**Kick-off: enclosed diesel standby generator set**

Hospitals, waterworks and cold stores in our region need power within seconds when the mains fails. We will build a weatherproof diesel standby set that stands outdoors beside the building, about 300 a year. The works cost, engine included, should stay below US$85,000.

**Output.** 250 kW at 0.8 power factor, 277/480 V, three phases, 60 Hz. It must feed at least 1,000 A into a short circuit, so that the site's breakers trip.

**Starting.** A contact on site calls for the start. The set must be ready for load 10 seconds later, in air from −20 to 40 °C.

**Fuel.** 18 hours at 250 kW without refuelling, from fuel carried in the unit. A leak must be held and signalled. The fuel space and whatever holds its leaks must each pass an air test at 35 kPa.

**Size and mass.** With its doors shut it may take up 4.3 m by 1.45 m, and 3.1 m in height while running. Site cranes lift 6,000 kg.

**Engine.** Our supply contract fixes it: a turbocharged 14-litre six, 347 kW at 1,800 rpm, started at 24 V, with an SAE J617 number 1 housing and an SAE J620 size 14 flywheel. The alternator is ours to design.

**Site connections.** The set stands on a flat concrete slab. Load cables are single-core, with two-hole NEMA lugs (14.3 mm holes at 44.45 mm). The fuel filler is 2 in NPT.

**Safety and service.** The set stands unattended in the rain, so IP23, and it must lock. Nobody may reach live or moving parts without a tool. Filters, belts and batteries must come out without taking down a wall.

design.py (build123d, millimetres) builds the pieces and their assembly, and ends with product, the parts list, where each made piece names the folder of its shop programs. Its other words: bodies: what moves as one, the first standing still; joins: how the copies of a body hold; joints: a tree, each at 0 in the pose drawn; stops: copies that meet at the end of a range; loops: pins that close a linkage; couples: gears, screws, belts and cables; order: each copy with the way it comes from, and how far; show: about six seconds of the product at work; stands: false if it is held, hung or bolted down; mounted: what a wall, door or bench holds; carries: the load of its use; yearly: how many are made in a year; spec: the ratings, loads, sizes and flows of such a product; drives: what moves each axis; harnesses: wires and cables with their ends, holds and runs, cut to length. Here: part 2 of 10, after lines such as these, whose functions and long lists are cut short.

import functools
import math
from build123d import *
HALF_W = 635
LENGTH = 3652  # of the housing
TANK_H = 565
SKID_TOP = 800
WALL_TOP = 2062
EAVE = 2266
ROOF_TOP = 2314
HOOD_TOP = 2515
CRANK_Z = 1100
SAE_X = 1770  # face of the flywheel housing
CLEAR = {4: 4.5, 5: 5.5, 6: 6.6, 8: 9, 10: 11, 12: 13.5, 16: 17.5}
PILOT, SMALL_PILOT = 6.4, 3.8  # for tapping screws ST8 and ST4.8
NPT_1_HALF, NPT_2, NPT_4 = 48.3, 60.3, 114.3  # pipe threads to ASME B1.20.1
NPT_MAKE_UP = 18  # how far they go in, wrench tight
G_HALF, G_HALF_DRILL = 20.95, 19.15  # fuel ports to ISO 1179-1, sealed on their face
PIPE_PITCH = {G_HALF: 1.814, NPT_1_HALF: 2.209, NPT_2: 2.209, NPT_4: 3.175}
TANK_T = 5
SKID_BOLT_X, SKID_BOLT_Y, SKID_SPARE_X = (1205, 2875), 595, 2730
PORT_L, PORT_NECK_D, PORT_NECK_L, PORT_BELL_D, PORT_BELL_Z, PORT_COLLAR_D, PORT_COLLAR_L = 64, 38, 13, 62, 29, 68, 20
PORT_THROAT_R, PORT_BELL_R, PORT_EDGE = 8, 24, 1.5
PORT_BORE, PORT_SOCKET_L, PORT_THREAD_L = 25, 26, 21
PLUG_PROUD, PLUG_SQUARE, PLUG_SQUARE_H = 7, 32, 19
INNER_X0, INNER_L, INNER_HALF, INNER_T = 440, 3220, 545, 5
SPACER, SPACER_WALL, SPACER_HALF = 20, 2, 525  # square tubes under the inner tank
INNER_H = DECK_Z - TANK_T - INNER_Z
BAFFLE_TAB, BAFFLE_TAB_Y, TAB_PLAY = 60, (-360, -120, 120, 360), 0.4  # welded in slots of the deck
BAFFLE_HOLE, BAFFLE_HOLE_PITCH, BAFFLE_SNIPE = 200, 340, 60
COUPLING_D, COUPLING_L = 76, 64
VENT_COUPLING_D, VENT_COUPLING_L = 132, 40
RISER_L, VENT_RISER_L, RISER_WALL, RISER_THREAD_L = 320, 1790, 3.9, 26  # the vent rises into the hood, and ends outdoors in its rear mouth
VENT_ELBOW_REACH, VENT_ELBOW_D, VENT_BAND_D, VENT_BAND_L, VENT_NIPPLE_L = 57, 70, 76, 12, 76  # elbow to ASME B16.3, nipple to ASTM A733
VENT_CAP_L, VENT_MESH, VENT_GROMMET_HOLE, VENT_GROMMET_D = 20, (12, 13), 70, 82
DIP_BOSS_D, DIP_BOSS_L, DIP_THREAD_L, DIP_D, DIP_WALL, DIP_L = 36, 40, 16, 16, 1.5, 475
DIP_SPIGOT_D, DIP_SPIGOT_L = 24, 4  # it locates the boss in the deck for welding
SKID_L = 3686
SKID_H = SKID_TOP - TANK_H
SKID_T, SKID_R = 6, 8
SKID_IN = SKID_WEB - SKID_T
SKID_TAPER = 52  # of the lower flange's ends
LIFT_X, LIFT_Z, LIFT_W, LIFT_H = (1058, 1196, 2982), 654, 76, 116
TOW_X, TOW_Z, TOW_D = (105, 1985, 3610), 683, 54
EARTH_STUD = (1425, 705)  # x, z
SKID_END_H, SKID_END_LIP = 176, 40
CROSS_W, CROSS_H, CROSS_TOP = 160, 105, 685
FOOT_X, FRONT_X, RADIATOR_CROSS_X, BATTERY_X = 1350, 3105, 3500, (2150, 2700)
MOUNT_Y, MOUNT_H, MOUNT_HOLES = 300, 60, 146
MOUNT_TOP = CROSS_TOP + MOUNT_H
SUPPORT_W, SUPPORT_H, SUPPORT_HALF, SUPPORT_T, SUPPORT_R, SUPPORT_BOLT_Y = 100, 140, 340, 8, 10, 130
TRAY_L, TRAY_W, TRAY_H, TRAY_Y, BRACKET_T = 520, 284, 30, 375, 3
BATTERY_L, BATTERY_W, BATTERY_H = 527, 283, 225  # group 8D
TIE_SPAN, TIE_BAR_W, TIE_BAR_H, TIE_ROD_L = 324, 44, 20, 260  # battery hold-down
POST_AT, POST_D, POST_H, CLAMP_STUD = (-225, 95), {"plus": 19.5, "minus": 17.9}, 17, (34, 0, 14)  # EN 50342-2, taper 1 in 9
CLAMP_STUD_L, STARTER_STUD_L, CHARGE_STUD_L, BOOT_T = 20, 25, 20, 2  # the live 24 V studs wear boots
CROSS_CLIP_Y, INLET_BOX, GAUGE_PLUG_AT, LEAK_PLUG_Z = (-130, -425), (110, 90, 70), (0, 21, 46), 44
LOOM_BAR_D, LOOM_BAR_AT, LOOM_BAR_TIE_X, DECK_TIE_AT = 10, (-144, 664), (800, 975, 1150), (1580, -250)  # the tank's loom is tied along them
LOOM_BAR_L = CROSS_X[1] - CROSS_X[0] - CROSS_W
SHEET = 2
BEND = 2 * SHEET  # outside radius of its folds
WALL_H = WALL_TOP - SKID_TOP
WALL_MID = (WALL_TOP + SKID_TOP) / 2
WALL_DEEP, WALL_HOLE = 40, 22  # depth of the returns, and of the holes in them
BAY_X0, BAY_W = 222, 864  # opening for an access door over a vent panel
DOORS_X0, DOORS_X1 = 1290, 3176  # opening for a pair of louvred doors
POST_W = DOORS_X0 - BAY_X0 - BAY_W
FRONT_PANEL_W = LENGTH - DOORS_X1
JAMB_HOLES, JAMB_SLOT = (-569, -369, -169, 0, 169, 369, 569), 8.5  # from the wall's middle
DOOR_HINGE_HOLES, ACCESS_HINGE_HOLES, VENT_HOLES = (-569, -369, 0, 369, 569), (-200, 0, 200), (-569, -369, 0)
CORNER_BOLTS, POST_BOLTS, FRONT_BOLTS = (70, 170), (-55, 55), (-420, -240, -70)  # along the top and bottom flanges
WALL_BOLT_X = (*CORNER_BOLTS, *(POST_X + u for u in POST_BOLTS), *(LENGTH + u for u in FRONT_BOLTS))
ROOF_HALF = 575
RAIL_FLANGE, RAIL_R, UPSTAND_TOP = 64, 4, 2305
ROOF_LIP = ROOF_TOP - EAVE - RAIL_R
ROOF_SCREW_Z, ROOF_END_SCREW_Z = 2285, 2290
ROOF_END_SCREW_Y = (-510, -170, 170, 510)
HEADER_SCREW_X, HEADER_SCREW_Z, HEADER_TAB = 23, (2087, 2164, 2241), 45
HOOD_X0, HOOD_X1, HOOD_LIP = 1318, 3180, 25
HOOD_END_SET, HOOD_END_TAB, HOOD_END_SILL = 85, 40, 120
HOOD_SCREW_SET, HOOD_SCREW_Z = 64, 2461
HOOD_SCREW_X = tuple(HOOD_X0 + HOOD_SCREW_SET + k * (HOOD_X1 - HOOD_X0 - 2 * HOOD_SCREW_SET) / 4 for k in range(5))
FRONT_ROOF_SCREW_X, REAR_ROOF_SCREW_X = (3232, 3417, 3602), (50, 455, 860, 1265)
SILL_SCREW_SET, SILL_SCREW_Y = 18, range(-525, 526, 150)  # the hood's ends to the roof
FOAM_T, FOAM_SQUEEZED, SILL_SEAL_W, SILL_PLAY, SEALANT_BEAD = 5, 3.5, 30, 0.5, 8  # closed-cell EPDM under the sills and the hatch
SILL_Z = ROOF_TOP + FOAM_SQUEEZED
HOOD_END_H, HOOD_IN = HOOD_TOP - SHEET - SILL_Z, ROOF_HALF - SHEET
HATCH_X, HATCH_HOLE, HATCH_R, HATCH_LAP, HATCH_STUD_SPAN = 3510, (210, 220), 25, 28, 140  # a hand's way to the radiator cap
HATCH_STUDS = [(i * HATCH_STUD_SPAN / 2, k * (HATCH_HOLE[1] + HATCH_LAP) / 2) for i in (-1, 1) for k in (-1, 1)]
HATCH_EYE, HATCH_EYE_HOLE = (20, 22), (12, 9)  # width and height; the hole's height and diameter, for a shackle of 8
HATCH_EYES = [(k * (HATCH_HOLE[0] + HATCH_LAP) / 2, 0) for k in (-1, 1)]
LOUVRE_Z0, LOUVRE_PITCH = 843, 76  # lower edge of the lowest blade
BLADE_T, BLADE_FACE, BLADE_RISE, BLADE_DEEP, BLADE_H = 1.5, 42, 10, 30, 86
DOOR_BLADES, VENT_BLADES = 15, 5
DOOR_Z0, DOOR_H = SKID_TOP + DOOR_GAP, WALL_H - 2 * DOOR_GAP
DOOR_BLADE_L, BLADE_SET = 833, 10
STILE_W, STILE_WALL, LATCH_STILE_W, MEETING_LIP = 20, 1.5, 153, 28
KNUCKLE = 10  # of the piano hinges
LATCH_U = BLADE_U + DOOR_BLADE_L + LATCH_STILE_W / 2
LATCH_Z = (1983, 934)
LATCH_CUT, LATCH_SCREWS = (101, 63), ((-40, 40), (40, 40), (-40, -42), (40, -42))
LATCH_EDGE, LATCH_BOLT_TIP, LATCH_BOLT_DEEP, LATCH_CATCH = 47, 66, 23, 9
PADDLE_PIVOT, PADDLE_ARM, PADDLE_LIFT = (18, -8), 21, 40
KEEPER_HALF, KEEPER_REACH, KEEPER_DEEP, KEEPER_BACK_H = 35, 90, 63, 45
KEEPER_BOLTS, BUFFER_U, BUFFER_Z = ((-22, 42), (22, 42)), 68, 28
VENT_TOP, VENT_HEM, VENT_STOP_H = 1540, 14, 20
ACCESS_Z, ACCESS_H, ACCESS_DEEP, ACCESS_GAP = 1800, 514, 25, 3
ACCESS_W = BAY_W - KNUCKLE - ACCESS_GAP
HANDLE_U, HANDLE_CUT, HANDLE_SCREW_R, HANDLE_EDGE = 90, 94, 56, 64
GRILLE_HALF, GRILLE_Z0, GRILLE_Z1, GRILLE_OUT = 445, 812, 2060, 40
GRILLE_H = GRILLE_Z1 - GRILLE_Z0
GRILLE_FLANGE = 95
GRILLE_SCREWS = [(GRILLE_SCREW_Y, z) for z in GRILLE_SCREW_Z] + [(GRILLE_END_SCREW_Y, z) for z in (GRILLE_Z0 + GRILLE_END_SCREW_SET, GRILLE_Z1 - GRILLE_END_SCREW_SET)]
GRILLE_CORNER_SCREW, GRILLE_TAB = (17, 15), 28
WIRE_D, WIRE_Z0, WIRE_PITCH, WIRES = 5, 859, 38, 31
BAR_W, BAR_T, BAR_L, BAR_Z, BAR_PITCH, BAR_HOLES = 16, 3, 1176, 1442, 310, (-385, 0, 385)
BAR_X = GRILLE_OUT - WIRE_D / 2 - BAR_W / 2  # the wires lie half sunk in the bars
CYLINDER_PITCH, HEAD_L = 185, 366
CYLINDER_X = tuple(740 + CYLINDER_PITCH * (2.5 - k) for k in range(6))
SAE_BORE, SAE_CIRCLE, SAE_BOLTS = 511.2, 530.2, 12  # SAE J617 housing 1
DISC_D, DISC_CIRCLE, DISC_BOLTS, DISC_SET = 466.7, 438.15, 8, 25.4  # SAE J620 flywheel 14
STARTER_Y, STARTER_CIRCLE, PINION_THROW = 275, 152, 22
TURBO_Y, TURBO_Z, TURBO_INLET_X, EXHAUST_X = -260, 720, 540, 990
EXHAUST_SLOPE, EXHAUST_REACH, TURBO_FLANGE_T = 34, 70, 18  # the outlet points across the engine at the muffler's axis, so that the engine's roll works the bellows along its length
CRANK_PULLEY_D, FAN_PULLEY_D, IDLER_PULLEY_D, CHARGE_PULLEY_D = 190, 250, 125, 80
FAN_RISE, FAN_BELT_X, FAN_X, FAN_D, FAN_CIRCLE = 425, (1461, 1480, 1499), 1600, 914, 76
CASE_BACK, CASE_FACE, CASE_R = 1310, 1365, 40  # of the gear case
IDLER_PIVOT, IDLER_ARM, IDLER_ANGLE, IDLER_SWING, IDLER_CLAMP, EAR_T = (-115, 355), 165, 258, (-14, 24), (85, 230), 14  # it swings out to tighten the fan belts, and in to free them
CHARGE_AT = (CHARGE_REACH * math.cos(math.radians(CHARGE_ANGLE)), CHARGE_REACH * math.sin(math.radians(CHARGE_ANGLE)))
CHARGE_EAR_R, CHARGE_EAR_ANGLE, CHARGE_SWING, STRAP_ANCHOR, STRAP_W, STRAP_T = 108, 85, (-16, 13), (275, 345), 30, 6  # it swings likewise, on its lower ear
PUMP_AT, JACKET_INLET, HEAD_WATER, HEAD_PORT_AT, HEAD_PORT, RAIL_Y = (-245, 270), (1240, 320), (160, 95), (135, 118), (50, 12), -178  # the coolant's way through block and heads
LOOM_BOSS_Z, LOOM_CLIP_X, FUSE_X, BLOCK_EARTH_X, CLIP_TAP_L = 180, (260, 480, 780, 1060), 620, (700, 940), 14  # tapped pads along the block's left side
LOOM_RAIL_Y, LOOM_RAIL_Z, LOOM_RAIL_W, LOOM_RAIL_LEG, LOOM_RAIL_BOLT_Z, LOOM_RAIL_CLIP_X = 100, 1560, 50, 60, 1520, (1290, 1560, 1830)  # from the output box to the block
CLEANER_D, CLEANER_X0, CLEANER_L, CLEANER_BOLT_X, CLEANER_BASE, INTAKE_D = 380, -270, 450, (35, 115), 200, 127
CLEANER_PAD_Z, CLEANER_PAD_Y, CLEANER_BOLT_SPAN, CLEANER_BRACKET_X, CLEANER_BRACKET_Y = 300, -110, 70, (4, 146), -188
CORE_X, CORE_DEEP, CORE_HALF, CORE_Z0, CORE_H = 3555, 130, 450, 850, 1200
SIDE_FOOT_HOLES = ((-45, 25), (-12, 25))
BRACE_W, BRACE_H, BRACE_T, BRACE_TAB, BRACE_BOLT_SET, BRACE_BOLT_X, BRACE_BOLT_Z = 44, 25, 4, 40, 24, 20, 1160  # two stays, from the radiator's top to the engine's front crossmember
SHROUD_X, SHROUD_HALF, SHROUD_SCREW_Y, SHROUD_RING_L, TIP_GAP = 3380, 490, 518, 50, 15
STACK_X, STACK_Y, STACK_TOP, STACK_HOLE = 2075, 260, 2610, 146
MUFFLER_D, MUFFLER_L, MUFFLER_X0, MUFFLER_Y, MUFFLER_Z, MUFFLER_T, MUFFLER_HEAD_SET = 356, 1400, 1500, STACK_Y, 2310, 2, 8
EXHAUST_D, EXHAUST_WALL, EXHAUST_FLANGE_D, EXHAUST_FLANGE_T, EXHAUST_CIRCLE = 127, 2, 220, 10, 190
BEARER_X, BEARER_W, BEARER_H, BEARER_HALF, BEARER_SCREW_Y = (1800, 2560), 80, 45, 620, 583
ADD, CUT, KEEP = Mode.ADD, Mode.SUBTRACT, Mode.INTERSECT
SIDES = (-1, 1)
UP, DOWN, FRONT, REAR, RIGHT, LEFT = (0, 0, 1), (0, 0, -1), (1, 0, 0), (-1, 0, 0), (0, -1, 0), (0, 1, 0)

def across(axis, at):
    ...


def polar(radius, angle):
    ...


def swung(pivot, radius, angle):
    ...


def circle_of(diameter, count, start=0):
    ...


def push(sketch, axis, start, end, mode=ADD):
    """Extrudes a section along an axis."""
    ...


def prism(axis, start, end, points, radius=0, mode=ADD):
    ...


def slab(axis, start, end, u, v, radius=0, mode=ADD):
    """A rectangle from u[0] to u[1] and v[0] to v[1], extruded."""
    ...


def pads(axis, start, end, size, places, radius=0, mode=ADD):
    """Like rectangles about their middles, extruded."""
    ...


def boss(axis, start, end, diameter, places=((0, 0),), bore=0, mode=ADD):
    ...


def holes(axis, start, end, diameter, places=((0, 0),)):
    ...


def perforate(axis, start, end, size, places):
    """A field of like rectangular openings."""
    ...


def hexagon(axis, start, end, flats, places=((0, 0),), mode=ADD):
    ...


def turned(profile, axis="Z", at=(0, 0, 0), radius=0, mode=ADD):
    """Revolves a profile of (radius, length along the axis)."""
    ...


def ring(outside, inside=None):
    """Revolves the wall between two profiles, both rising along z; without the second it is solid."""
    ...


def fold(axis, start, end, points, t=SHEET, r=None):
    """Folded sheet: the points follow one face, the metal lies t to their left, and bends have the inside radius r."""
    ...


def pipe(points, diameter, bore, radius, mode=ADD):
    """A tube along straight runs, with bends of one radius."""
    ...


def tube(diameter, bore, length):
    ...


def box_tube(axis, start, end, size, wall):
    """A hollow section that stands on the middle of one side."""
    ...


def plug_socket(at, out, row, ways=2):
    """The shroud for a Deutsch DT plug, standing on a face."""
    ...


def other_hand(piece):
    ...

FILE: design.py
def make_tank_baffle():
    half = INNER_HALF - INNER_T
    with BuildPart() as baffle:
        slab("X", -INNER_T / 2, INNER_T / 2, (-half, half), (INNER_T, INNER_H))
        chamfer(baffle.edges().filter_by(Axis.X), BAFFLE_SNIPE)  # fuel passes below, air above
        pads("Z", INNER_H, INNER_H + TANK_T, (INNER_T, BAFFLE_TAB), [(0, y) for y in BAFFLE_TAB_Y])
        holes("X", -INNER_T, INNER_T, BAFFLE_HOLE, [(k * BAFFLE_HOLE_PITCH, INNER_H / 2) for k in (-1, 0, 1)])
    return baffle.part


def make_tank_spacer():
    with BuildPart() as spacer:
        box_tube("Y", -SPACER_HALF, SPACER_HALF, (SPACER, SPACER), SPACER_WALL)
    return spacer.part


def barrel(diameter, length, edge=1):
    """A turned profile with both edges broken; for a bore, edge is negative."""
    r = diameter / 2
    return [(r - edge, 0), (r, abs(edge)), (r, length - abs(edge)), (r - edge, length)]


def coupling(diameter, thread, length):
    with BuildPart() as socket:
        ring(barrel(diameter, length), barrel(thread, length, -1))
    return socket.part


def make_tank_coupling():
    return coupling(COUPLING_D, NPT_2, COUPLING_L)


PORT_STEP_Z = PORT_L - PORT_COLLAR_L
PORT_BELL = [(PORT_NECK_D / 2, 0), (PORT_NECK_D / 2, PORT_NECK_L, PORT_THROAT_R), (PORT_BELL_D / 2, PORT_BELL_Z, PORT_BELL_R), (PORT_BELL_D / 2, PORT_STEP_Z)]
PORT_COLLAR = [(r, PORT_STEP_Z + z) for r, z in barrel(PORT_COLLAR_D, PORT_COLLAR_L, PORT_EDGE)]
PORT_CORE_R = NPT_1_HALF / 2 - 0.541 * PIPE_PITCH[NPT_1_HALF]
PORT_RUN_OUT = [(PORT_BORE / 2, PORT_L - PORT_SOCKET_L - PORT_CORE_R + PORT_BORE / 2), (PORT_CORE_R, PORT_L - PORT_SOCKET_L)]


def make_end_port():
    """A bell with a banded mouth, 1 1/2 NPT; through it the gap between the tank's walls is air tested and pumped out."""
    r, floor = NPT_1_HALF / 2, PORT_L - PORT_THREAD_L
    with BuildPart() as port:
        ring(PORT_BELL + PORT_COLLAR, [(PORT_BORE / 2, 0), *PORT_RUN_OUT, (PORT_CORE_R, floor), (r, floor), (r, PORT_L - 1), (r + 1, PORT_L)])
    return port.part


def make_vent_coupling():
    return coupling(VENT_COUPLING_D, NPT_4, VENT_COUPLING_L)


def make_tank_riser():
    with BuildPart() as riser:  # 2 in NPT at its top
        boss("Z", 0, RISER_L, NPT_2, bore=NPT_2 - 2 * RISER_WALL)
        chamfer(riser.edges().group_by(Axis.Z)[-1].sort_by(SortBy.RADIUS)[-1], RISER_WALL / 2)
    return riser.part


DIP_BOSS = [(DIP_SPIGOT_D / 2, -DIP_SPIGOT_L), (DIP_SPIGOT_D / 2, 0), *barrel(DIP_BOSS_D, DIP_BOSS_L)]


def make_dip_boss():
    with BuildPart() as socket:
        ring(DIP_BOSS, [(DIP_D / 2 + 0.05, z) for z in (-DIP_SPIGOT_L, DIP_BOSS_L)])
        holes("Z", DIP_BOSS_L / 2, DIP_BOSS_L, G_HALF_DRILL)
        holes("Z", DIP_BOSS_L - DIP_THREAD_L, DIP_BOSS_L, G_HALF)
    return socket.part


def make_dip_tube():
    return tube(DIP_D, DIP_D - 2 * DIP_WALL, DIP_L)


def make_tank_plug():
    with BuildPart() as plug:
        boss("Z", -NPT_MAKE_UP, PLUG_PROUD, NPT_1_HALF)
        pads("Z", PLUG_PROUD, PLUG_PROUD + PLUG_SQUARE_H, (PLUG_SQUARE, PLUG_SQUARE), [(0, 0)], 3)
    return plug.part


def make_fill_cap():
    with BuildPart() as cap:
        turned([(NPT_2 / 2, -18), (39, -18), (39, 10), (32, 18), (0, 18), (0, 0), (NPT_2 / 2, 0)])
        pads("Z", 18, 36, (62, 10), [(0, 0)], 4)
        holes("Y", -5, 5, 9, [(18, 27)])  # for a padlock
    return cap.part


def make_vent_riser():
    with BuildPart() as riser:  # 2 in NPT at both ends
        ring(barrel(NPT_2, VENT_RISER_L, RISER_WALL / 2), [(NPT_2 / 2 - RISER_WALL, z) for z in (0, VENT_RISER_L)])
    return riser.part


def make_vent_elbow():
    """Its sockets open toward -z and -x."""
    bend = VENT_ELBOW_REACH - NPT_MAKE_UP - 3
    with BuildPart() as elbow:
        pipe([(0, 0, -VENT_ELBOW_REACH), (0, 0, 0), (-VENT_ELBOW_REACH, 0, 0)], VENT_ELBOW_D, NPT_2, bend)
        for axis in "ZX":
            boss(axis, -VENT_ELBOW_REACH, VENT_BAND_L - VENT_ELBOW_REACH, VENT_BAND_D, bore=NPT_2)
    return elbow.part


def make_vent_cap():
    opening, pitch = VENT_MESH
    with BuildPart() as cap:
        boss("Z", -NPT_MAKE_UP, VENT_CAP_L, VENT_BAND_D)
        holes("Z", -NPT_MAKE_UP, VENT_CAP_L - 1, NPT_2)
        perforate("Z", VENT_CAP_L - 1, VENT_CAP_L, (opening, opening), [(i * pitch, k * pitch) for i in (-1, 0, 1) for k in (-1, 0, 1)])
    return cap.part


def make_emergency_vent():
    with BuildPart() as vent:
        turned([(51, -22), (NPT_4 / 2, -22), (NPT_4 / 2, 12), (70, 24), (70, 46), (80, 46), (80, 66), (20, 76), (0, 76), (0, 46), (51, 46)])
    return vent.part


def make_fuel_gauge():
    with BuildPart() as gauge:
        turned([(0, -520), (20, -520), (20, -460), (4, -460), (4, -18), (NPT_2 / 2, -18), (NPT_2 / 2, 4), (24, 4), (24, 70), (18, 78), (0, 78)])
        hexagon("Z", 4, 20, 65)
        plug_socket(GAUGE_PLUG_AT, LEFT, FRONT)
    return gauge.part


def make_leak_switch():
    with BuildPart() as switch:
        turned([(0, -574), (15, -574), (15, -540), (4, -540), (4, -18), (NPT_2 / 2, -18), (NPT_2 / 2, 4), (14, 4), (14, LEAK_PLUG_Z), (0, LEAK_PLUG_Z)])
        hexagon("Z", 4, 20, 65)
        plug_socket((0, 0, LEAK_PLUG_Z), UP, FRONT)
    return switch.part


# Skid
def wall_holes(side):
    """For the posts and a keeper. The latch stile lies to the left of the opening's middle as seen from outside, on both sides."""
    keeper_x = DOORS_X0 + LATCH_U if side < 0 else DOORS_X1 - LATCH_U
    return [(x, WALL_HOLE - HALF_W) for x in WALL_BOLT_X] + [(keeper_x + u, deep - HALF_W) for u, deep in KEEPER_BOLTS]


def skid_rail(side):
    with BuildPart() as rail:
        fold("X", 0, SKID_L, [(-HALF_W, 0), (-SKID_IN, 0), (-SKID_IN, SKID_H), (-HALF_W, SKID_H)], SKID_T, SKID_R)
        for x, way in ((0, 1), (SKID_L, -1)):
            prism("Z", 0, SKID_T, [(x, -HALF_W), (x + way * SKID_TAPER, -HALF_W), (x, SKID_TAPER - HALF_W)], mode=CUT)
        with BuildSketch(across("Y", -SKID_IN)):
            with Locations(*[(x, LIFT_Z - TANK_H) for x in LIFT_X]):
                SlotOverall(LIFT_H, LIFT_W, rotation=90)
            with Locations(*[(x, TOW_Z - TANK_H) for x in TOW_X]):
                Circle(TOW_D / 2)
            with Locations((EARTH_STUD[0], EARTH_STUD[1] - TANK_H)):
                Circle(CLEAR[12] / 2)
        extrude(amount=SKID_T, mode=CUT)
        holes("Z", 0, SKID_T, CLEAR[16], [(x, -SKID_BOLT_Y) for x in (*SKID_BOLT_X, SKID_SPARE_X)])
        holes("Z", SKID_H - SKID_T, SKID_H, 8, wall_holes(side))  # M8
    return rail.part


def make_skid_rail_right():
    return skid_rail(-1)


def make_skid_rail_left():
    return other_hand(skid_rail(1))


def make_skid_end():
    with BuildPart() as end:
        fold("Y", -SKID_IN, SKID_IN, [(-SKID_END_LIP, -SKID_END_H), (0, -SKID_END_H), (0, 0), (-SKID_END_LIP, 0)], SKID_T, SKID_R)
    return end.part


MOUNT_BOLTS = [(0, side * MOUNT_Y + k * MOUNT_HOLES / 2) for side in SIDES for k in SIDES]
RADIATOR_BOLTS = [(CORE_X - RADIATOR_CROSS_X + u, side * (CORE_HALF + v)) for side in SIDES for u, v in SIDE_FOOT_HOLES]
BRACE_BOLTS = [(BRACE_BOLT_X, side * SHROUD_SCREW_Y) for side in SIDES]
TIE_RODS = [(0, TRAY_Y + k * TIE_SPAN / 2) for k in SIDES]


def make_crossmember():
    """Tapped alike for the mounts, the radiator and its stays, the battery ties and the cable clips."""
    with BuildPart() as member:
        fold("Y", -SKID_IN, SKID_IN, [(CROSS_W / 2, -CROSS_H), (CROSS_W / 2, 0), (-CROSS_W / 2, 0), (-CROSS_W / 2, -CROSS_H)], SKID_T, SKID_R)
        holes("Z", -SKID_T, 0, 10, MOUNT_BOLTS + RADIATOR_BOLTS + BRACE_BOLTS)  # M10
        holes("Z", -SKID_T, 0, 8, TIE_RODS)  # M8
        holes("Z", -SKID_T, 0, 6, [(0, y) for y in CROSS_CLIP_Y])  # M6
    return member.part


def make_loom_bar():
    return tube(LOOM_BAR_D, 0, LOOM_BAR_L)


def make_isolator():
    with BuildPart() as mount:
        pads("Z", 0, 6, (112, 180), [(0, 0)], 30)
        turned([(0, 6), (55, 6), (50, 34), (54, 34), (54, 50), (42, MOUNT_H), (0, MOUNT_H)])
        holes("Z", 0, 6, CLEAR[10], [(0, k * MOUNT_HOLES / 2) for k in SIDES])
        holes("Z", MOUNT_H - 38, MOUNT_H, 16)
    return mount.part


def make_engine_support():
    half = SUPPORT_W / 2
    with BuildPart() as support:
        fold("Y", -SUPPORT_HALF, SUPPORT_HALF, [(half, SUPPORT_H), (-half, SUPPORT_H), (-half, 0), (half, 0)], SUPPORT_T, SUPPORT_R)
        holes("Z", 0, SUPPORT_T, CLEAR[16], [(0, side * MOUNT_Y) for side in SIDES])
        holes("Z", SUPPORT_H - SUPPORT_T, SUPPORT_H, CLEAR[16], [(0, side * SUPPORT_BOLT_Y) for side in SIDES])
    return support.part


def tray(length, width, height, t):
    """A pan that is open upward, about its middle."""
    x, y = length / 2, width / 2
    fold("X", 2 * t - x, x - 2 * t, [(-y, height), (-y, 0), (y, 0), (y, height)], t)
    fold("Y", 2 * t - y, y - 2 * t, [(-x, height), (-x, 0), (x, 0), (x, height)], t)


def make_battery_tray():
    with BuildPart() as pan:
        tray(TRAY_L, TRAY_W, TRAY_H, BRACKET_T)
        holes("Z", 0, BRACKET_T, 12, [(k * CROSS_W, 0) for k in SIDES])  # drains
    return pan.part


def make_battery_bar():
    half = TIE_BAR_W / 2
    with BuildPart() as bar:
        fold("Y", -TIE_SPAN / 2 - 14, TIE_SPAN / 2 + 14, [(-half, TIE_BAR_H), (-half, 0), (half, 0), (half, TIE_BAR_H)], BRACKET_T)
        holes("Z", 0, BRACKET_T, CLEAR[8], [(0, k * TIE_SPAN / 2) for k in SIDES])
    return bar.part


def make_battery():
    with BuildPart() as battery:
        pads("Z", 0, BATTERY_H - 25, (BATTERY_L - 14, BATTERY_W - 6), [(0, 0)], 10)
        fillet(battery.edges().group_by(Axis.Z)[0], 5)
        pads("Z", BATTERY_H - 25, BATTERY_H, (BATTERY_L, BATTERY_W), [(0, 0)], 10)
        boss("Z", BATTERY_H, BATTERY_H + 8, 28, [(x * k, 0) for x in (50, 115, 180) for k in SIDES])
        for side, pole in zip(SIDES, POST_D):
            turned(battery_post(pole), at=(POST_AT[0], side * POST_AT[1], BATTERY_H))
    return battery.part


def battery_post(pole):
    return [(0, 0), (POST_D[pole] / 2, 0), ((POST_D[pole] - POST_H / 9) / 2, POST_H), (0, POST_H)]


def post_clamp(pole):
    x, _, top = CLAMP_STUD
    with BuildPart() as clamp:
        boss("Z", 1, POST_H - 1, 30)
        slab("Z", 3, top, (0, x + 13), (-13, 13), 6)
        slab("Z", 2, POST_H - 2, (-28, 0), (-9, 9))
        slab("Z", 0, POST_H, (-28, 0), (-1.5, 1.5), mode=CUT)
        boss("Y", -9, 17, 6, [(-21, POST_H / 2)])  # pinch bolt
        for side in SIDES:
            hexagon("Y", side * 9, side * 14, 10, [(-21, POST_H / 2)])
        boss("Z", top, top + CLAMP_STUD_L, 10, [(x, 0)])
        turned(battery_post(pole), mode=CUT)
    return clamp.part


def make_post_boot():
    """It is pushed on the clamp's stud, and is open where the lug leaves."""
    x, top = CLAMP_STUD[0], CLAMP_STUD[2] + CLAMP_STUD_L
    with BuildPart() as boot:
        slab("Z", 1, top + BOOT_T, (-34, x + 16), (-22, 22), 12)
        fillet(boot.edges().group_by(Axis.Z)[-1], 4)
        slab("Z", 0, top - BOOT_T, (BOOT_T - 34, x), (BOOT_T - 22, 22 - BOOT_T), 12 - BOOT_T, CUT)
        slab("Z", 0, top - BOOT_T, (x - 16, x + 16), (-22, 22), mode=CUT)
        boss("Z", top - 8, top, 16, [(x, 0)])
        holes("Z", 0, top, 10, [(x, 0)])
    return boot.part


def stud_boot(d, length):
    """Pushed on a stud's end, over its nut."""
    bell = 0.75 * d + 2
    with BuildPart() as boot:
        turned([(bell, d / 2), (bell + BOOT_T, d / 2), (bell + BOOT_T, d + 3, 2), (d / 2 + BOOT_T, length + BOOT_T, 3), (0, length + BOOT_T), (0, length), (d / 2, length), (d / 2, d + 2), (bell, d + 2)])
    return boot.part


# Housing. Wall pieces have their outer face on y = 0 and their returns toward +y.
def wall_pan(width, height, deep, t=SHEET):
    x, z = width / 2, height / 2
    fold("Z", 2 * t - z, z - 2 * t, [(-x, deep), (-x, 0), (x, 0), (x, deep)], t)
    fold("X", 2 * t - x, x - 2 * t, [(deep, z), (0, z), (0, -z), (deep, -z)], t)


def wall_flanges(start, end, bolts):
    fold("X", start, end, [(WALL_DEEP, WALL_H / 2), (0, WALL_H / 2), (0, -WALL_H / 2), (WALL_DEEP, -WALL_H / 2)])
    holes("Z", -WALL_H / 2, WALL_H / 2, CLEAR[8], [(u, WALL_HOLE) for u in bolts])


def jamb_holes(axis, start, end):
    """The round hole in the middle sets the height; the upright slots take up the scatter of the hinge's nuts."""
    with BuildSketch(mode=Mode.PRIVATE) as row:
        for z in JAMB_HOLES:
            with Locations((WALL_HOLE, z)):
                SlotOverall(JAMB_SLOT, CLEAR[5], rotation=90) if z else Circle(CLEAR[5] / 2)
    push(row.sketch, axis, start, end, CUT)


def make_door_post():
    with BuildPart() as post:
        wall_pan(POST_W, WALL_H, WALL_DEEP)
        holes("Z", -WALL_H / 2, WALL_H / 2, CLEAR[8], [(u, WALL_HOLE) for u in POST_BOLTS])
        jamb_holes("X", -POST_W / 2, POST_W / 2)
    return post.part


def make_rear_corner():
    leg, half = HALF_W - BAY_W / 2, WALL_H / 2 - BEND
    with BuildPart() as corner:
        fold("Z", -half, half, [(WALL_DEEP, leg), (0, leg), (0, 0), (BAY_X0, 0), (BAY_X0, WALL_DEEP)])
        wall_flanges(BEND, BAY_X0 - BEND, CORNER_BOLTS)
        jamb_holes("X", BAY_X0 - SHEET, BAY_X0)
        jamb_holes("Y", leg - SHEET, leg)
    return corner.part


def make_front_corner_right():
    half = WALL_H / 2 - BEND
    with BuildPart() as corner:
        fold("Z", -half, half, [(-FRONT_PANEL_W, WALL_DEEP), (-FRONT_PANEL_W, 0), (0, 0), (0, HALF_W - GRILLE_HALF - SHEET)])
        wall_flanges(BEND - FRONT_PANEL_W, -BEND, FRONT_BOLTS)
        jamb_holes("X", -FRONT_PANEL_W, SHEET - FRONT_PANEL_W)
        holes("X", -SHEET, 0, CLEAR[8], [(HALF_W - y, z - WALL_MID) for y, z in GRILLE_SCREWS])
    return corner.part


def make_front_corner_left():
    return other_hand(make_front_corner_right())


def roof_rail(side):
    high, step = EAVE - WALL_TOP, SHEET - ROOF_HALF
    with BuildPart() as rail:
        fold("X", SHEET, LENGTH - SHEET, [(step, UPSTAND_TOP - WALL_TOP), (step, high), (-HALF_W, high), (-HALF_W, 0), (RAIL_FLANGE - HALF_W, 0)], SHEET, RAIL_R)
        holes("Z", 0, SHEET, PILOT, wall_holes(side) + [(x, -BEARER_SCREW_Y) for x in BEARER_X])
        holes("Y", -HALF_W, SHEET - HALF_W, CLEAR[8], [(x, z - WALL_TOP) for x in (HEADER_SCREW_X, LENGTH - HEADER_SCREW_X) for z in HEADER_SCREW_Z])
        holes("Y", step, step + SHEET, PILOT, [(x, ROOF_SCREW_Z - WALL_TOP) for x in REAR_ROOF_SCREW_X + HOOD_SCREW_X + FRONT_ROOF_SCREW_X])
    return rail.part


def make_roof_rail_right():
    return roof_rail(-1)


def make_roof_rail_left():
    return other_hand(roof_rail(1))


def make_roof_header():
    high, half, inner = EAVE - WALL_TOP, HALF_W - SHEET, HALF_W - RAIL_FLANGE - BEND
    with BuildPart() as header:
        fold("Z", SHEET + RAIL_R, high - SHEET - RAIL_R, [(-HEADER_TAB, -half), (0, -half), (0, half), (-HEADER_TAB, half)])
        fold("Y", -inner, inner, [(-VENT_HEM, 0), (0, 0), (0, UPSTAND_TOP - WALL_TOP)])
        holes("Y", -half, half, PILOT, [(-HEADER_SCREW_X, z - WALL_TOP) for z in HEADER_SCREW_Z])
        holes("X", -SHEET, 0, PILOT, [(y, ROOF_END_SCREW_Z - WALL_TOP) for y in ROOF_END_SCREW_Y])
    return header.part


def roof_panel(length, screws):
    """From the hood at x = -length to the end lip, which lies outside the header at x = 0."""
    fold("X", -length, -SHEET, [(ROOF_HALF, -ROOF_LIP), (ROOF_HALF, 0), (-ROOF_HALF, 0), (-ROOF_HALF, -ROOF_LIP)])
    fold("Y", BEND - ROOF_HALF, ROOF_HALF - BEND, [(SHEET, -ROOF_LIP), (SHEET, 0), (-length, 0)])
    holes("Y", -ROOF_HALF, ROOF_HALF, CLEAR[8], [(x, ROOF_SCREW_Z - ROOF_TOP) for x in screws])
    holes("X", 0, SHEET, CLEAR[8], [(y, ROOF_END_SCREW_Z - ROOF_TOP) for y in ROOF_END_SCREW_Y])
    holes("Z", -SHEET, 0, PILOT, [(SILL_SCREW_SET - length, y) for y in SILL_SCREW_Y])


def hatch_shape(start, end, lap, at=(0, 0), mode=ADD):
    """The hatch's opening, and a lap all round it."""
    pads("Z", start, end, [size + 2 * lap for size in HATCH_HOLE], [at], HATCH_R + lap, mode)


def make_front_roof():
    with BuildPart() as roof:
        roof_panel(LENGTH - HOOD_X1, [x - LENGTH for x in FRONT_ROOF_SCREW_X])
        hatch_shape(-SHEET, 0, 0, (HATCH_X - LENGTH, 0), CUT)
    return roof.part


def make_rear_roof():
    with BuildPart() as roof:
        roof_panel(HOOD_X0, [-x for x in REAR_ROOF_SCREW_X])
    return roof.part


def make_filler_hatch():
    with BuildPart() as hatch:
        hatch_shape(0, SHEET, HATCH_LAP)
        holes("Z", 0, SHEET, CLEAR[6], HATCH_STUDS)
        pads("Z", 0, SHEET, (BRACKET_T + 2, HATCH_EYE[0] + 2), HATCH_EYES, mode=CUT)
    return hatch.part


def make_hatch_seal():
    """It stands in over the opening's edge, and keeps the hand off it."""
    with BuildPart() as seal:
        hatch_shape(0, FOAM_T, HATCH_LAP)
        hatch_shape(0, FOAM_T, -SHEET, mode=CUT)
        holes("Z", 0, FOAM_T, CLEAR[8], HATCH_STUDS)
        pads("Z", 0, FOAM_T, (BRACKET_T + 6, HATCH_EYE[0] + 6), HATCH_EYES, mode=CUT)  # clear of the eyes' welds
    return seal.part


def make_hatch_eye():
    """It stands on the roof and passes through the hatch, which a padlock in it keeps shut."""
    (wide, high), (z, bore) = HATCH_EYE, HATCH_EYE_HOLE
    with BuildPart() as eye:
        prism("X", -BRACKET_T / 2, BRACKET_T / 2, [(-wide / 2, 0), (wide / 2, 0), (wide / 2, high, 6), (-wide / 2, high, 6)])
        holes("X", -BRACKET_T, BRACKET_T, bore, [(0, z)])
    return eye.part


def make_muffler_hood():
    low = EAVE + RAIL_R - HOOD_TOP
    with BuildPart() as hood:
        fold("X", HOOD_X0 + BEND, HOOD_X1 - BEND, [(ROOF_HALF, low), (ROOF_HALF, 0), (-ROOF_HALF, 0), (-ROOF_HALF, low)])
        fold("Y", BEND - ROOF_HALF, ROOF_HALF - BEND, [(HOOD_X1, -HOOD_LIP), (HOOD_X1, 0), (HOOD_X0, 0), (HOOD_X0, -HOOD_LIP)])
        for side in SIDES:  # the sides run on past the lips
            slab("Y", side * ROOF_HALF, side * (ROOF_HALF - SHEET), (HOOD_X0, HOOD_X1), (low, -BEND))
        holes("Y", -ROOF_HALF, ROOF_HALF, CLEAR[8], [(x, ROOF_SCREW_Z - HOOD_TOP) for x in HOOD_SCREW_X] + [(HOOD_SCREW_X[k], HOOD_SCREW_Z - HOOD_TOP) for k in (0, -1)])
        holes("Z", -SHEET, 0, STACK_HOLE, [(STACK_X, STACK_Y)])
    return hood.part


def make_hood_end():
    """Set back in the hood's mouth; its sill spans the mouth and laps over the roof panel, so that rain runs out onto the roof."""
    high, half = HOOD_END_H, HOOD_IN
    with BuildPart() as end:
        fold("Y", BEND - half, half - BEND, [(HOOD_END_TAB, high), (0, high), (0, 0), (HOOD_END_SILL, 0)])
        fold("Z", BEND, high - BEND, [(HOOD_END_TAB, half), (0, half), (0, -half), (HOOD_END_TAB, -half)])
        slab("Z", 0, SHEET, (BEND, HOOD_END_SILL), (SILL_PLAY - half, half - SILL_PLAY))
        holes("Y", -half, half, PILOT, [(HOOD_END_SET - HOOD_SCREW_SET, HOOD_SCREW_Z - SILL_Z)])
        holes("Z", 0, SHEET, CLEAR[8], [(HOOD_END_SET + SILL_SCREW_SET, y) for y in SILL_SCREW_Y])
    return end.part


def make_sill_seal():
    with BuildPart() as seal:
        pads("Z", 0, FOAM_T, (SILL_SEAL_W, 2 * HOOD_IN), [(0, 0)])
        holes("Z", 0, FOAM_T, CLEAR[8], [(0, y) for y in SILL_SCREW_Y])
    return seal.part


def make_hood_sealant():
    """One bead round a hood end: along both ends of its sill, over its corner reliefs and along the edges of its tabs."""
    high, half, bead = HOOD_END_H, HOOD_IN, SEALANT_BEAD
    end = make_hood_end()
    with BuildPart() as sealant:
        slab("X", HOOD_END_TAB, HOOD_END_TAB + bead, (-half, half), (0, high))
        slab("X", HOOD_END_TAB, HOOD_END_TAB + bead, (BEND - half, half - BEND), (0, high - BEND), mode=CUT)
        for side in SIDES:
            prism("X", 0, HOOD_END_SILL, [(side * half, 0), (side * half, 1.5 * bead), (side * (half - 1.5 * bead), 0)][::side])
            prism("X", 0, HOOD_END_TAB + bead, [(side * half, high), (side * (half - 1.5 * bead), high), (side * half, high - 1.5 * bead)][::side])
        slab("Y", BEND - half, half - BEND, (0, SHEET), (0, high), mode=CUT)
        for z in (0, high - SHEET):
            slab("Y", BEND - half, half - BEND, (0, BEND), (z, z + SHEET), mode=CUT)
        add(end, mode=CUT)
    return sealant.part


# Louvres and doors
def louvre(length, height=BLADE_H):
    with BuildPart() as blade:
        fold("X", 0, length, [(BLADE_DEEP - BLADE_T, height), (BLADE_DEEP - BLADE_T, BLADE_FACE + BLADE_RISE), (0, BLADE_FACE), (0, 0)], BLADE_T)
    return blade.part


def louvre_sill(length, foot):
    with BuildPart() as sill:
        fold("X", 0, length, [(0, 0), (BLADE_DEEP, 0), (BLADE_DEEP, LOUVRE_Z0 - LOUVRE_PITCH + BLADE_H - foot)])
    return sill.part


def make_door_blade():
    return louvre(DOOR_BLADE_L)


def make_door_head():
    return louvre(DOOR_BLADE_L, DOOR_Z0 + DOOR_H - LOUVRE_Z0 - DOOR_BLADES * LOUVRE_PITCH)


def make_door_sill():
    return louvre_sill(DOOR_BLADE_L, DOOR_Z0)


def make_hinge_stile():
    with BuildPart() as stile:
        box_tube("Z", 0, DOOR_H, (STILE_W, WALL_DEEP), STILE_WALL)
    return stile.part


def make_latch_stile():
    half = LATCH_STILE_W / 2
    with BuildPart() as stile:
        fold("Z", 0, DOOR_H, [(-half, WALL_DEEP), (-half, 0), (half, 0), (half, WALL_DEEP)])
        pads("Y", 0, SHEET, LATCH_CUT, [(0, z - DOOR_Z0) for z in LATCH_Z], 2, CUT)
        holes("Y", 0, SHEET, SMALL_PILOT, [(u, z - DOOR_Z0 + way * v) for z, way in zip(LATCH_Z, (1, -1)) for u, v in LATCH_SCREWS])
    return stile.part


def make_meeting_stile():
    """Its lip lies behind the latch stile, which so holds both doors shut."""
    with BuildPart() as stile:
        fold("Z", 0, DOOR_H, [(0, BLADE_SET), (0, WALL_DEEP + SHEET), (-MEETING_LIP, WALL_DEEP + SHEET)])
    return stile.part

def keeper(height):
    """The latch bolt drops behind the front leg; the back leg carries the door's buffer."""
    front = LATCH_BOLT_DEEP - BRACKET_T - 0.2
    with BuildPart() as bracket:
        fold("X", -KEEPER_HALF, KEEPER_HALF, [(front, height), (front, 0), (WALL_DEEP, 0)], BRACKET_T)
        fold("X", -KEEPER_HALF, KEEPER_REACH, [(front + 2 * BRACKET_T, 0), (KEEPER_DEEP, 0), (KEEPER_DEEP, KEEPER_BACK_H)], BRACKET_T)
        holes("Z", 0, BRACKET_T, CLEAR[8], KEEPER_BOLTS)
    return bracket.part


def make_lower_keeper():
    return keeper(LATCH_Z[1] - LATCH_BOLT_TIP + LATCH_CATCH - SKID_TOP)


def make_upper_keeper():
    with BuildPart() as bracket:
        add(keeper(WALL_TOP - LATCH_Z[0] - LATCH_BOLT_TIP + LATCH_CATCH))
        mirror(about=Plane.XY, mode=Mode.REPLACE)
    return bracket.part


def make_door_buffer():
    high = KEEPER_DEEP - BRACKET_T - WALL_DEEP - SHEET
    with BuildPart() as buffer:
        turned([(0, 0), (12, 0), (9, high), (0, high)])
    return buffer.part


def make_vent_blade():
    return louvre(BAY_W - 2 * SHEET)


def make_vent_sill():
    return louvre_sill(BAY_W - 2 * SHEET, SKID_TOP + ACCESS_GAP)


def make_vent_panel():
    """The lip on its top flange is the access door's stop."""
    high = VENT_TOP - LOUVRE_Z0 - VENT_BLADES * LOUVRE_PITCH
    with BuildPart() as panel:
        fold("X", 0, BAY_W - 2 * SHEET, [(ACCESS_DEEP, high + VENT_STOP_H), (ACCESS_DEEP, high), (0, high), (0, 0), (VENT_HEM, 0)])
    return panel.part


def make_vent_stile():
    with BuildPart() as stile:
        slab("X", 0, SHEET, (0, WALL_DEEP), (0, VENT_TOP - SKID_TOP))
        holes("X", 0, SHEET, SMALL_PILOT, [(WALL_HOLE, WALL_H / 2 + z) for z in VENT_HOLES])
    return stile.part


def make_access_door():
    middle = HANDLE_U - ACCESS_GAP - ACCESS_W / 2
    with BuildPart() as door:
        wall_pan(ACCESS_W, ACCESS_H, ACCESS_DEEP)
        holes("Y", 0, SHEET, HANDLE_CUT, [(middle, 0)])
        holes("Y", 0, SHEET, SMALL_PILOT, [(middle + u, v) for u, v in circle_of(2 * HANDLE_SCREW_R, 4, 45)])
    return door.part


def hinge_nuts(heights):
    return [(WALL_HOLE + KNUCKLE / 2, z) for z in heights]


def hinge_leaf(length, side, screws=(), knuckle=KNUCKLE, t=2, wide=38):
    """One leaf of a shut piano hinge along z. The fixed leaf lies at -x and carries the pin and the M5 clinch nuts."""
    count = 2 * round(length / 100) + 1
    roll, pin = length / count, knuckle - 2 * t
    with BuildPart() as leaf:
        slab("Z", -length / 2, length / 2, (side * pin / 2, side * knuckle / 2), (0, wide))
        boss("Z", -length / 2, length / 2, knuckle)
        pads("X", -knuckle, knuckle, (knuckle + 0.6, roll + 0.2), [(0, (k + 0.5) * roll - length / 2) for k in range(side < 0, count, 2)], mode=CUT)
        if side < 0:
            boss("Z", -length / 2, length / 2, pin - 0.2)
        else:
            holes("Z", -length / 2, length / 2, pin - 0.1)
        if screws:
            boss("X", -pin / 2, 0, 9, hinge_nuts(screws))
            holes("X", -knuckle, knuckle, 5, hinge_nuts(screws))
    return leaf.part


def make_paddle_latch_body():
    with BuildPart() as body:
        prism("Z", 0, 2.5, [(-61, LATCH_EDGE), (-61, -46), (0, -82), (61, -46), (61, LATCH_EDGE)], 14)
        prism("X", -49.5, 49.5, [(-30.5, 0), (-26, -20), (30.5, -20), (30.5, 0)])
        slab("Z", -36, -20, (-14, 14), (-20, 30))
        slab("Z", -18, 2.5, (-47, 47), (-24, 28), 6, CUT)
        slab("Y", -20, 30, (-9.1, 9.1), (-34.1, 0.1 - LATCH_BOLT_DEEP), mode=CUT)
        slab("Z", -24, -18, (-5, 5), (0, 23), mode=CUT)
        boss("X", -47, 47, 4, [PADDLE_PIVOT])
        boss("Z", 2.5, 7, 22, [(0, -57)])  # lock barrel
        pads("Z", 3, 7, (9, 2), [(0, -57)], mode=CUT)
        holes("Z", 0, 2.5, CLEAR[5], LATCH_SCREWS)
    return body.part


def make_latch_paddle():
    y, z = PADDLE_PIVOT
    with BuildPart() as paddle:
        slab("Z", -4, -1, (-36, 36), (-12, y + 2), 3)
        boss("X", -46.8, 46.8, 12, [PADDLE_PIVOT])
        slab("X", -4, 4, (y - 1.5, y + 1.5), (z - PADDLE_ARM, z))
        boss("X", -4, 4, 8, [(y, z - PADDLE_ARM)])
        holes("X", -47, 47, 4.1, [PADDLE_PIVOT])
    return paddle.part


def make_latch_bolt():
    with BuildPart() as bolt:
        prism("X", -9, 9, [(-4, -34), (LATCH_BOLT_TIP - 10, -34), (LATCH_BOLT_TIP, -25), (LATCH_BOLT_TIP, -LATCH_BOLT_DEEP), (-4, -LATCH_BOLT_DEEP)])
        pads("Z", -34, -LATCH_BOLT_DEEP, (9, 8.1), [(0, PADDLE_PIVOT[0])], mode=CUT)
    return bolt.part


def make_handle_dish():
    with BuildPart() as dish:
        with BuildSketch() as flange:
            RegularPolygon(HANDLE_EDGE, 8, major_radius=False, rotation=22.5)
            fillet(flange.vertices(), 25)
        extrude(amount=2.5)
        turned([(0, 0), (46, 0), (38, -20), (12, -20), (12, -40), (0, -40)])
        turned([(0, 2.5), (45, 2.5), (36.5, -18), (0, -18)], mode=CUT)
        holes("Z", -40, 0, 12.1)
        holes("Z", 0, 2.5, CLEAR[5], circle_of(2 * HANDLE_SCREW_R, 4, 45))
    return dish.part


def make_tee_handle():
    with BuildPart() as handle:
        boss("Z", -46, -4, 12)
        boss("Z", -17.9, 1, 24)
        pads("Z", -9, 2, (15, 72), [(0, 0)], 7)
        slab("Z", -WALL_DEEP - 4.2, -WALL_DEEP - 0.2, (-HANDLE_U - 14, 12), (-11, 11), 6)  # cam, behind the jamb
        pads("Z", -2, 2, (2, 9), [(0, 0)], mode=CUT)
    return handle.part


# Discharge grille: x = 0 is the housing's front face
def make_grille_side_right():
    with BuildPart() as side:
        fold("Z", 0, GRILLE_H, [(-SHEET, -GRILLE_FLANGE), (-SHEET, 0), (GRILLE_OUT, 0)])
        holes("X", -2 * SHEET, -SHEET, PILOT, [(GRILLE_HALF - y, z - GRILLE_Z0) for y, z in GRILLE_SCREWS])
        holes("Y", 0, SHEET, CLEAR[8], [(GRILLE_CORNER_SCREW[0], z) for z in (GRILLE_CORNER_SCREW[1], GRILLE_H - GRILLE_CORNER_SCREW[1])])
        holes("Y", 0, SHEET, CLEAR[5], [(BAR_X, BAR_Z - GRILLE_Z0 + z) for z in BAR_HOLES])
    return side.part


def make_grille_side_left():
    return other_hand(make_grille_side_right())


def make_grille_rail():
    half = GRILLE_HALF - SHEET
    with BuildPart() as rail:
        fold("X", 0, GRILLE_OUT - WIRE_D - 1, [(-half, GRILLE_TAB), (-half, 0), (half, 0), (half, GRILLE_TAB)])
        holes("Y", -half, half, PILOT, [GRILLE_CORNER_SCREW])
    return rail.part


def make_grille_bar():
    with BuildPart() as bar:
        pads("Z", -BAR_L / 2, BAR_L / 2, (BAR_W, BAR_T), [(0, 0)])
        holes("Y", -BAR_T, BAR_T, WIRE_D, [(BAR_W / 2, WIRE_Z0 - BAR_Z + k * WIRE_PITCH) for k in range(WIRES)])
        holes("Y", -BAR_T, BAR_T, 5, [(0, z) for z in BAR_HOLES])  # M5
    return bar.part


def make_grille_wire():
    half = GRILLE_HALF - SHEET
    with BuildPart() as wire:
        boss("Y", -half, half, WIRE_D)
    return wire.part


# Engine: a bought 14 litre straight six, turbocharged and aftercooled
HEAD_X = tuple((CYLINDER_X[k] + CYLINDER_X[k + 1]) / 2 for k in (0, 2, 4))
MAIN_X = tuple(CYLINDER_X[0] + CYLINDER_PITCH * (0.5 - k) for k in range(7))
SAE_HOLES = circle_of(SAE_CIRCLE, SAE_BOLTS, 180 / SAE_BOLTS)
DISC_HOLES = circle_of(DISC_CIRCLE, DISC_BOLTS, 180 / DISC_BOLTS)
STARTER_HOLES = [(STARTER_Y + y, z) for y, z in circle_of(STARTER_CIRCLE, 3)]
STARTER_STUDS = ((400, *polar(100, 60)), (510, 0, 0))  # battery and return
FRONT_FOOT_Z = MOUNT_TOP + SUPPORT_H - CRANK_Z
FRONT_FOOT_HOLES = [(FRONT_X - SAE_X, side * SUPPORT_BOLT_Y) for side in SIDES]
CHARGE_HOLES = [polar(k * CHARGE_EAR_R, CHARGE_EAR_ANGLE) for k in SIDES]
CHARGE_PIVOT, CHARGE_EAR = (swung(CHARGE_AT, k * CHARGE_EAR_R, CHARGE_EAR_ANGLE) for k in SIDES)
EAR_X, STRAP_X = CASE_FACE - EAR_T, CASE_FACE - EAR_T - STRAP_T
IDLER_AT, IDLER_BOLTS = swung(IDLER_PIVOT, IDLER_ARM, IDLER_ANGLE), (IDLER_PIVOT, swung(IDLER_PIVOT, *IDLER_CLAMP))
FAN_DRIVE = (((0, 0), CRANK_PULLEY_D), ((0, FAN_RISE), FAN_PULLEY_D), (IDLER_AT, IDLER_PULLEY_D))
CHARGE_DRIVE = (((0, 0), CRANK_PULLEY_D), (CHARGE_AT, CHARGE_PULLEY_D))
CLEANER_HOLES = [(x, CLEANER_PAD_Y + k * CLEANER_BOLT_SPAN / 2) for x in CLEANER_BOLT_X for k in SIDES]
DECK_HOLES = [(i * HEAD_WATER[0], k * HEAD_WATER[1]) for i in SIDES for k in SIDES]
LOOM_BOSSES = [(x, LOOM_BOSS_Z) for x in (*LOOM_CLIP_X, FUSE_X, *BLOCK_EARTH_X)]
LOOM_RAIL_HOLE = (LOOM_RAIL_Y, LOOM_RAIL_BOLT_Z - CRANK_Z)
EXHAUST_WAY = Vector(0, *polar(1, EXHAUST_SLOPE))
EXHAUST_KNEE = Vector(EXHAUST_X, TURBO_Y, MUFFLER_Z - CRANK_Z - (MUFFLER_Y - TURBO_Y) * math.tan(math.radians(EXHAUST_SLOPE)))
TURBO_OUTLET = Plane(origin=EXHAUST_KNEE + EXHAUST_WAY * EXHAUST_REACH, x_dir=FRONT, z_dir=EXHAUST_WAY)
EXHAUST_HOLES = circle_of(EXHAUST_CIRCLE, 4, 45)
